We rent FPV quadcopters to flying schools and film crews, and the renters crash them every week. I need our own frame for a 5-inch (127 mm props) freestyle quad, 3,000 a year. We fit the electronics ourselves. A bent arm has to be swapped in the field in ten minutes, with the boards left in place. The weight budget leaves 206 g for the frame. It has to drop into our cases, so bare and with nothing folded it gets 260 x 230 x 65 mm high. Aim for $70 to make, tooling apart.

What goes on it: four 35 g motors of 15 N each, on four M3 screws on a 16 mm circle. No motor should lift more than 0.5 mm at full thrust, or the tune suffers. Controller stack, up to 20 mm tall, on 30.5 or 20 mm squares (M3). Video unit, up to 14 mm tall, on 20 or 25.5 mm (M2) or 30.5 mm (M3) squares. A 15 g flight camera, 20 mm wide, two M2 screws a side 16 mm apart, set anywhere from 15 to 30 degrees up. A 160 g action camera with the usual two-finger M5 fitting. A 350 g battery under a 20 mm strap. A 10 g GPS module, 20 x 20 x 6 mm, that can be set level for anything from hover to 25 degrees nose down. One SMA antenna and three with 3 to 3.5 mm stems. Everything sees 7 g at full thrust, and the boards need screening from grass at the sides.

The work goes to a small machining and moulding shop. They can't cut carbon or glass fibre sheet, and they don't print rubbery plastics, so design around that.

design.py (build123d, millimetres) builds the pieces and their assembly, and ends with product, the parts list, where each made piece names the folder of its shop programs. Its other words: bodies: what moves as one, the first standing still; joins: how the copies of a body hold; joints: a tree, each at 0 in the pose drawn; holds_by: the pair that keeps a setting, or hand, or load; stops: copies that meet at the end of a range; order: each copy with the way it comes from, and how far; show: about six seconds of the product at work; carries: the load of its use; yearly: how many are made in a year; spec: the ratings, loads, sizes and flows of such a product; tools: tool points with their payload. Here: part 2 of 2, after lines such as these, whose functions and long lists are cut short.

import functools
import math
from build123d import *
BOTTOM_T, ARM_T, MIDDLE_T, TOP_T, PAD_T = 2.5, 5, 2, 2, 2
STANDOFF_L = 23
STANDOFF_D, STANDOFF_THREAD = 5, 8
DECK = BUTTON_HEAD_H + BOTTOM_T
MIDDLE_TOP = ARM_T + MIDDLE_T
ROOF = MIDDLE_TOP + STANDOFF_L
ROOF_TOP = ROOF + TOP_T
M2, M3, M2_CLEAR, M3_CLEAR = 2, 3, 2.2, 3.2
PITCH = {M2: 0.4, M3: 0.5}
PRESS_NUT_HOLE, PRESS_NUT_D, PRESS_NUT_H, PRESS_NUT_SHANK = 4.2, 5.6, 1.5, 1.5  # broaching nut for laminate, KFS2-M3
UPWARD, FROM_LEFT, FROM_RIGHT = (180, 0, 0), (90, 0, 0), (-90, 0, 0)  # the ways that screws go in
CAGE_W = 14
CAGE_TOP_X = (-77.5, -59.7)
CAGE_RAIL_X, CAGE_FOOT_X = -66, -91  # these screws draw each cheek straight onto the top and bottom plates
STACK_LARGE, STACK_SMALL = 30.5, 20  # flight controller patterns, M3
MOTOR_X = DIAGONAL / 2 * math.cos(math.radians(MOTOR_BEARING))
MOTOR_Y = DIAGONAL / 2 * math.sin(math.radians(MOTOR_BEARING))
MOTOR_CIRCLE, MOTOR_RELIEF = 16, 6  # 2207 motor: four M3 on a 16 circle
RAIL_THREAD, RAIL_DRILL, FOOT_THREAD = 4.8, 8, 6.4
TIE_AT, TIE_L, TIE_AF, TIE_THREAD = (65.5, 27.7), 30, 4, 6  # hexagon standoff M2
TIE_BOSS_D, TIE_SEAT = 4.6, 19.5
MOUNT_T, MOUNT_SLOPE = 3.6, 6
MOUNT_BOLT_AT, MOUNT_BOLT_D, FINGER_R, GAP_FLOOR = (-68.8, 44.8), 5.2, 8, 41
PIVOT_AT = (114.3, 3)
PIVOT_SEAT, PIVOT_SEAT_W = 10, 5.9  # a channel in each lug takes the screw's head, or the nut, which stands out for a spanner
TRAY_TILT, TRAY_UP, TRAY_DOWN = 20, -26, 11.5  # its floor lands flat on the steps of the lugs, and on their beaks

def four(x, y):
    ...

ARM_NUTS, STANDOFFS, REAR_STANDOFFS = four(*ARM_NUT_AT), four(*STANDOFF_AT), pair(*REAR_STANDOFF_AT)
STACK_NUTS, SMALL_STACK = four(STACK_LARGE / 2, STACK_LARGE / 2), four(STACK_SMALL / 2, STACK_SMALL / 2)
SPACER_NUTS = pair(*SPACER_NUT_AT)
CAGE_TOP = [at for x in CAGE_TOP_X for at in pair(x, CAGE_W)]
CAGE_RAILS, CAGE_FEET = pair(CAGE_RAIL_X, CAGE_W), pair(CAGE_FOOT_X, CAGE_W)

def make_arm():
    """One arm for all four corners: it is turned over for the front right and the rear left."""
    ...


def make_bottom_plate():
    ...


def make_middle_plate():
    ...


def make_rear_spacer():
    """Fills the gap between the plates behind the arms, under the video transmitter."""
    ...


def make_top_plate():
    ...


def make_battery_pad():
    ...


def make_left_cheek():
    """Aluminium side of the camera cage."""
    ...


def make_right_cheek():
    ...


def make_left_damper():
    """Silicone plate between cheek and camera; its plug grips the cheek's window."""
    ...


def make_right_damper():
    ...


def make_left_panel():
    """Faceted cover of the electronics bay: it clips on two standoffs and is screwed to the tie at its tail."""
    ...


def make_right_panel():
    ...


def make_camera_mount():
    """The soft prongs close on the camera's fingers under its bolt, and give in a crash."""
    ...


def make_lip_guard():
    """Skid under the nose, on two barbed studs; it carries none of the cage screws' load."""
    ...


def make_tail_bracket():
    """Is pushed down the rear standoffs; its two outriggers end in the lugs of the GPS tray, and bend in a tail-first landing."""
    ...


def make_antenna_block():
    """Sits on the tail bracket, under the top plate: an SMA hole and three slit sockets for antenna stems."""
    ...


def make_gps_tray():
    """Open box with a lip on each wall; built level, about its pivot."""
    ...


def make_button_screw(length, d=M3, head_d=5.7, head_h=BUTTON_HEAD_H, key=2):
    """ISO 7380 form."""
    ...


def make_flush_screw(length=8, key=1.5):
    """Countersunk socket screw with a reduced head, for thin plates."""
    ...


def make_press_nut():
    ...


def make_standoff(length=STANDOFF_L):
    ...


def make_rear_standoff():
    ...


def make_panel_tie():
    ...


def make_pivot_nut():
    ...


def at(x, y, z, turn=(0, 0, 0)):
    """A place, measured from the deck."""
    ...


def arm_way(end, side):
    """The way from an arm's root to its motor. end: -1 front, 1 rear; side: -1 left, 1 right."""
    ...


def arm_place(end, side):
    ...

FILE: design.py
if __name__ == "__main__":
    arm, standoff, rear_standoff, press_nut, flush_screw = make_arm(), make_standoff(), make_rear_standoff(), make_press_nut(), make_flush_screw()
    button = {length: make_button_screw(length) for length in (8, 10, 12, 16, 25)}
    rail_screw = make_flush_screw(6)
    panel_screw = make_button_screw(8, d=M2, head_d=3.5, head_h=1.3, key=1.3)
    assembly = Compound(children=[
        at(0, 0, -BOTTOM_T) * make_bottom_plate(),  # Bottom plate-1
        *[arm_place(end, side) * arm for end, side in four(1, 1)],  # Arm
        at(0, 0, 0) * make_rear_spacer(),  # Rear spacer-1
        at(0, 0, ARM_T) * make_middle_plate(),  # Middle plate-1
        at(0, 0, ROOF) * make_top_plate(),  # Top plate-1
        at(0, 0, ROOF_TOP) * make_battery_pad(),  # Battery pad-1
        *[at(x, y, MIDDLE_TOP) * standoff for x, y in STANDOFFS],  # Standoff
        *[at(x, y, 0) * rear_standoff for x, y in REAR_STANDOFFS],  # Rear standoff
        at(0, 0, 0) * make_left_cheek(),  # Left cheek-1
        at(0, 0, 0) * make_right_cheek(),  # Right cheek-1
        at(0, 0, 0) * make_left_damper(),  # Left damper-1
        at(0, 0, 0) * make_right_damper(),  # Right damper-1
        at(0, 0, 0) * make_left_panel(),  # Left panel-1
        at(0, 0, 0) * make_right_panel(),  # Right panel-1
        at(TIE_AT[0], TIE_L / 2, TIE_AT[1], FROM_LEFT) * make_panel_tie(),  # Panel tie-1
        at(0, 0, 0) * make_camera_mount(),  # Camera mount-1
        at(0, 0, -DECK) * make_lip_guard(),  # Lip guard-1
        at(0, 0, 0) * make_tail_bracket(),  # Tail bracket-1
        at(0, 0, 0) * make_antenna_block(),  # Antenna block-1
        at(PIVOT_AT[0], 0, PIVOT_AT[1], (0, TRAY_TILT, 0)) * make_gps_tray(),  # GPS tray-1
        *[at(x, y, MIDDLE_TOP) * press_nut for x, y in ARM_NUTS + SPACER_NUTS + STACK_NUTS],  # Press nut
        *[at(x, y, -BOTTOM_T, UPWARD) * button[12] for x, y in ARM_NUTS + SPACER_NUTS],  # Clamp screw
        *[at(x, y, -BOTTOM_T, UPWARD) * button[16] for x, y in STANDOFFS],  # Standoff screw
        *[at(x, y, -BOTTOM_T, UPWARD) * button[8] for x, y in REAR_STANDOFFS],  # Tail screw
        *[at(x, y, ROOF_TOP + MOUNT_T) * button[10] for x, y in CAGE_TOP],  # Mount screw
        *[at(x, y, ROOF_TOP) * flush_screw for x, y in STANDOFFS + REAR_STANDOFFS],  # Flush screw
        *[at(x, y, ROOF_TOP) * rail_screw for x, y in CAGE_RAILS],  # Rail screw
        *[at(x, y, -BOTTOM_T, UPWARD) * button[8] for x, y in CAGE_FEET],  # Cage screw
        at(TIE_AT[0], -TIE_SEAT, TIE_AT[1], FROM_LEFT) * panel_screw,  # Panel screw-1
        at(TIE_AT[0], TIE_SEAT, TIE_AT[1], FROM_RIGHT) * panel_screw,  # Panel screw-2
        at(PIVOT_AT[0], -PIVOT_SEAT, PIVOT_AT[1], FROM_LEFT) * button[25],  # Pivot screw-1
        at(PIVOT_AT[0], PIVOT_SEAT, PIVOT_AT[1], FROM_RIGHT) * Rot(Z=90) * make_pivot_nut(),  # Pivot nut-1
    ])


def copies(name, first, last):
    return [f"{name}-{k}" for k in range(first, last + 1)]


def made(name, material, finish, **more):
    return {name: {"folder": name.lower().replace(" ", "_"), "material": material, "finish": finish, **more}}


def tapped(d, pitch, *spans):
    return [{"male": False, "d": d, "pitch": pitch, "from": a, "to": b} for a, b in spans]


def bought_standoff(name, grams, d, length, depth):
    return {"bought": name, "material": "aluminium 6061-T6", "finish": ANODISED, "grams": grams,
            "threads": tapped(d, PITCH[d], ([0, 0, 0], [0, 0, depth]), ([0, 0, length], [0, 0, length - depth]))}


def bought_screw(name, grams, d, start, length):
    return {"bought": name, "material": "stainless steel 304", "finish": "stainless steel", "grams": grams,
            "threads": [{"male": True, "d": d, "pitch": PITCH[d], "from": [0, 0, -start], "to": [0, 0, -length]}]}


def cheek_threads(side):
    tops = [([x, side * CAGE_W, ROOF], [x, side * CAGE_W, ROOF - RAIL_THREAD]) for x in (*CAGE_TOP_X, CAGE_RAIL_X)]
    return tapped(M3, 0.5, *tops, ([CAGE_FOOT_X, side * CAGE_W, 0], [CAGE_FOOT_X, side * CAGE_W, FOOT_THREAD]))


LAMINATE = "phenolic laminate"
ARM_STOCK = "aluminium 7075-T6"
ELASTOMER = "TPU"
CARBON, BLACK, ANODISED, GREY_ANODISED = "#4c4c4e plastic", "#1c1c1e plastic", "black anodised", "dark grey anodised"
ORANGE = "#d2703e plastic"  # the panels are translucent
UP, DOWN, LEFT, RIGHT = [0, 0, 1], [0, 0, -1], [0, -1, 0], [0, 1, 0]

product = {
    "name": "5-inch FPV quadcopter frame",
    "yearly": 3000,
    "pieces": {
        **made("Bottom plate", "aluminium 7075-T6", GREY_ANODISED),
        **made("Arm", ARM_STOCK, GREY_ANODISED),
        **made("Rear spacer", LAMINATE, CARBON),
        **made("Middle plate", LAMINATE, CARBON),
        **made("Top plate", LAMINATE, CARBON),
        **made("Battery pad", "silicone", "black rubber"),
        **made("Left cheek", "aluminium 7075-T6", ANODISED, threads=cheek_threads(-1)),
        **made("Right cheek", "aluminium 7075-T6", ANODISED, threads=cheek_threads(1)),
        **made("Left damper", "silicone", "black rubber"),
        **made("Right damper", "silicone", "black rubber"),
        **made("Left panel", "PC", ORANGE),
        **made("Right panel", "PC", ORANGE),
        **made("Camera mount", ELASTOMER, BLACK),
        **made("Lip guard", ELASTOMER, BLACK),
        **made("Tail bracket", ELASTOMER, BLACK),
        **made("Antenna block", ELASTOMER, BLACK),
        **made("GPS tray", ELASTOMER, BLACK),
        "Standoff": bought_standoff("knurled round standoff M3x23, 5 across, tapped at both ends", 0.9, M3, STANDOFF_L, STANDOFF_THREAD),
        "Rear standoff": bought_standoff("knurled round standoff M3x30, 5 across, tapped at both ends", 1.3, M3, ROOF, STANDOFF_THREAD),
        "Panel tie": bought_standoff("hexagon standoff M2x30, 4 across flats, tapped at both ends", 1, M2, TIE_L, TIE_THREAD),
        "Press nut": {"bought": "knurled broaching nut for laminate KFS2-M3", "material": "stainless steel 303", "finish": "stainless steel",
                      "grams": 0.3, "threads": tapped(M3, PITCH[M3], ([0, 0, PRESS_NUT_H], [0, 0, -PRESS_NUT_SHANK]))},
        "Clamp screw": bought_screw("button head socket screw M3x12 with nylon locking patch", 0.85, M3, 0, 12),
        "Standoff screw": bought_screw("button head socket screw M3x16 with nylon locking patch", 1.07, M3, 0, 16),
        "Tail screw": {"bought": "ISO7380 M3x8", "finish": "stainless steel"},
        "Cage screw": {"bought": "ISO7380 M3x8", "finish": "stainless steel"},
        "Mount screw": {"bought": "ISO7380 M3x10", "finish": "stainless steel"},
        "Pivot screw": {"bought": "ISO7380 M3x25", "finish": "stainless steel"},
        "Pivot nut": {"bought": "ISO10511 M3", "finish": "stainless steel"},
        "Flush screw": bought_screw("countersunk socket screw M3x8, reduced head 5", 0.45, M3, 1, 8),
        "Rail screw": bought_screw("countersunk socket screw M3x6, reduced head 5", 0.35, M3, 1, 6),
        "Panel screw": bought_screw("button head socket screw M2x8 with nylon locking patch", 0.25, M2, 0, 8),
    },
    "bodies": {"frame": ["Bottom plate-1"], "tray": ["GPS tray-1"]},
    # The clamp and standoff screws go in dry, and their nylon patch locks them. The other M3 screws of plates and cage take
    # medium threadlocker, which cures before the panels go on. None may touch polycarbonate:
    # the panel screws go in dry, at 0.03 N m (13 MPa under the head), and their nylon patch locks them.
    "joins": [
        *[[nut, "Middle plate-1", "press"] for nut in copies("Press nut", 1, 10)],
        ["Left damper-1", "Left cheek-1", "press"],
        ["Right damper-1", "Right cheek-1", "press"],
        *[["Left panel-1", f"Standoff-{k}", "snap"] for k in (1, 3)],
        *[["Right panel-1", f"Standoff-{k}", "snap"] for k in (2, 4)],
        ["Lip guard-1", "Bottom plate-1", "snap"],
        *[[sleeve, post, "press"] for sleeve in ("Tail bracket-1", "Antenna block-1") for post in copies("Rear standoff", 1, 2)],
        ["Battery pad-1", "Top plate-1", "glue"],  # the pad's self-adhesive back
    ],
    "joints": [{"name": "tray tilt", "type": "hinge", "on": "frame", "moves": "tray", "at": [PIVOT_AT[0], 0, DECK + PIVOT_AT[1]],
                "axis": RIGHT, "range": [TRAY_UP, TRAY_DOWN], "holds_by": ["Tail bracket-1", "GPS tray-1"]}],
    "stops": [{"joint": "tray tilt", "at": end, "between": ["GPS tray-1", "Tail bracket-1"]} for end in (TRAY_UP, TRAY_DOWN)],
    "order": [
        {"group": "middle", "steps": [{"put": ["Middle plate-1"]}, {"put": copies("Press nut", 1, 10), "from": UP, "travel": 10}]},
        {"group": "left cage", "steps": [{"put": ["Left cheek-1"]}, {"put": ["Left damper-1"], "from": RIGHT, "travel": 10}]},
        {"group": "right cage", "steps": [{"put": ["Right cheek-1"]}, {"put": ["Right damper-1"], "from": LEFT, "travel": 10}]},
        {"put": ["Bottom plate-1"]},
        {"put": ["Rear spacer-1"], "from": UP, "travel": 15},
        {"put": ["@middle"], "from": UP, "travel": 15},
        {"put": copies("Clamp screw", 5, 6), "from": DOWN, "travel": 20},
        *[{"put": [f"Arm-{k}"], "from": arm_way(end, side), "travel": 45} for k, (end, side) in enumerate(four(1, 1), 1)],
        {"put": copies("Clamp screw", 1, 4), "from": DOWN, "travel": 20},
        {"put": copies("Standoff", 1, 4) + copies("Rear standoff", 1, 2), "from": UP, "travel": 20},
        {"put": copies("Standoff screw", 1, 4) + copies("Tail screw", 1, 2), "from": DOWN, "travel": 25},
        {"put": ["@left cage"], "from": UP, "travel": 35},
        {"put": ["@right cage"], "from": UP, "travel": 35},
        {"put": ["Tail bracket-1"], "from": UP, "travel": 40},
        {"put": ["GPS tray-1"], "from": UP, "travel": 40},
        {"put": ["Pivot screw-1"], "from": LEFT, "travel": 35},
        {"put": ["Pivot nut-1"], "from": RIGHT, "travel": 15},
        {"put": ["Antenna block-1"], "from": UP, "travel": 25},
        {"put": ["Top plate-1"], "from": UP, "travel": 15},
        {"put": copies("Flush screw", 1, 6) + copies("Rail screw", 1, 2), "from": UP, "travel": 15},
        {"put": copies("Cage screw", 1, 2), "from": DOWN, "travel": 15},  # last, once the top plate has lined up the cheeks on their pegs
        {"put": ["Lip guard-1"], "from": DOWN, "travel": 15},
        {"put": ["Camera mount-1"], "from": UP, "travel": 15},
        {"put": copies("Mount screw", 1, 4), "from": UP, "travel": 30},
        {"put": ["Battery pad-1"], "from": UP, "travel": 15},
        {"put": ["Left panel-1"], "path": [[0, -6, 0], [0, 0, 6], [0, -15, 0]]},
        {"put": ["Panel tie-1"], "from": RIGHT, "travel": 40},
        {"put": ["Panel screw-1"], "from": LEFT, "travel": 15},
        {"put": ["Right panel-1"], "path": [[0, 6, 0], [0, 0, 6], [0, 15, 0]]},
        {"put": ["Panel screw-2"], "from": RIGHT, "travel": 15},
    ],
    "show": [{"move": {"tray tilt": TRAY_UP}, "seconds": 2}, {"move": {"tray tilt": TRAY_DOWN}, "seconds": 2.5},
             {"move": {"tray tilt": 0}, "seconds": 1.5}],
    "carries": [{"on": ["Battery pad-1"], "newtons": 24}, {"on": ["Camera mount-1"], "newtons": 11}],  # 350 g and 160 g, seven times as heavy at full thrust
    "tools": [{"on": "Camera mount-1", "at": [MOUNT_BOLT_AT[0], 0, DECK + MOUNT_BOLT_AT[1]], "payload_kg": 0.16}],
    # Sixteen button head screws M3x8 with nylon locking patch, for the motors, come loose in the box and are not drawn or listed.
    # The kit has no drives, supply or cables. The builder's motor wires pass through the notches under the side panels,
    # the battery lead through the tail of the top plate, and the GPS lead through the window of the tray.
    "spec": {
        "grams": 206,
        "mates": [["Arm-1", f"PCD {MOTOR_CIRCLE}"], ["Middle plate-1", f"holes {STACK_LARGE}"], ["Middle plate-1", f"holes {STACK_SMALL}"]],
        "loads": [{"on": f"Arm-{k}", "newtons": 15, "way": UP, "at": [x, y, DECK + ARM_T]}  # each motor at full thrust
                  for k, (x, y) in enumerate(four(MOTOR_X, MOTOR_Y), 1)],
    },
}
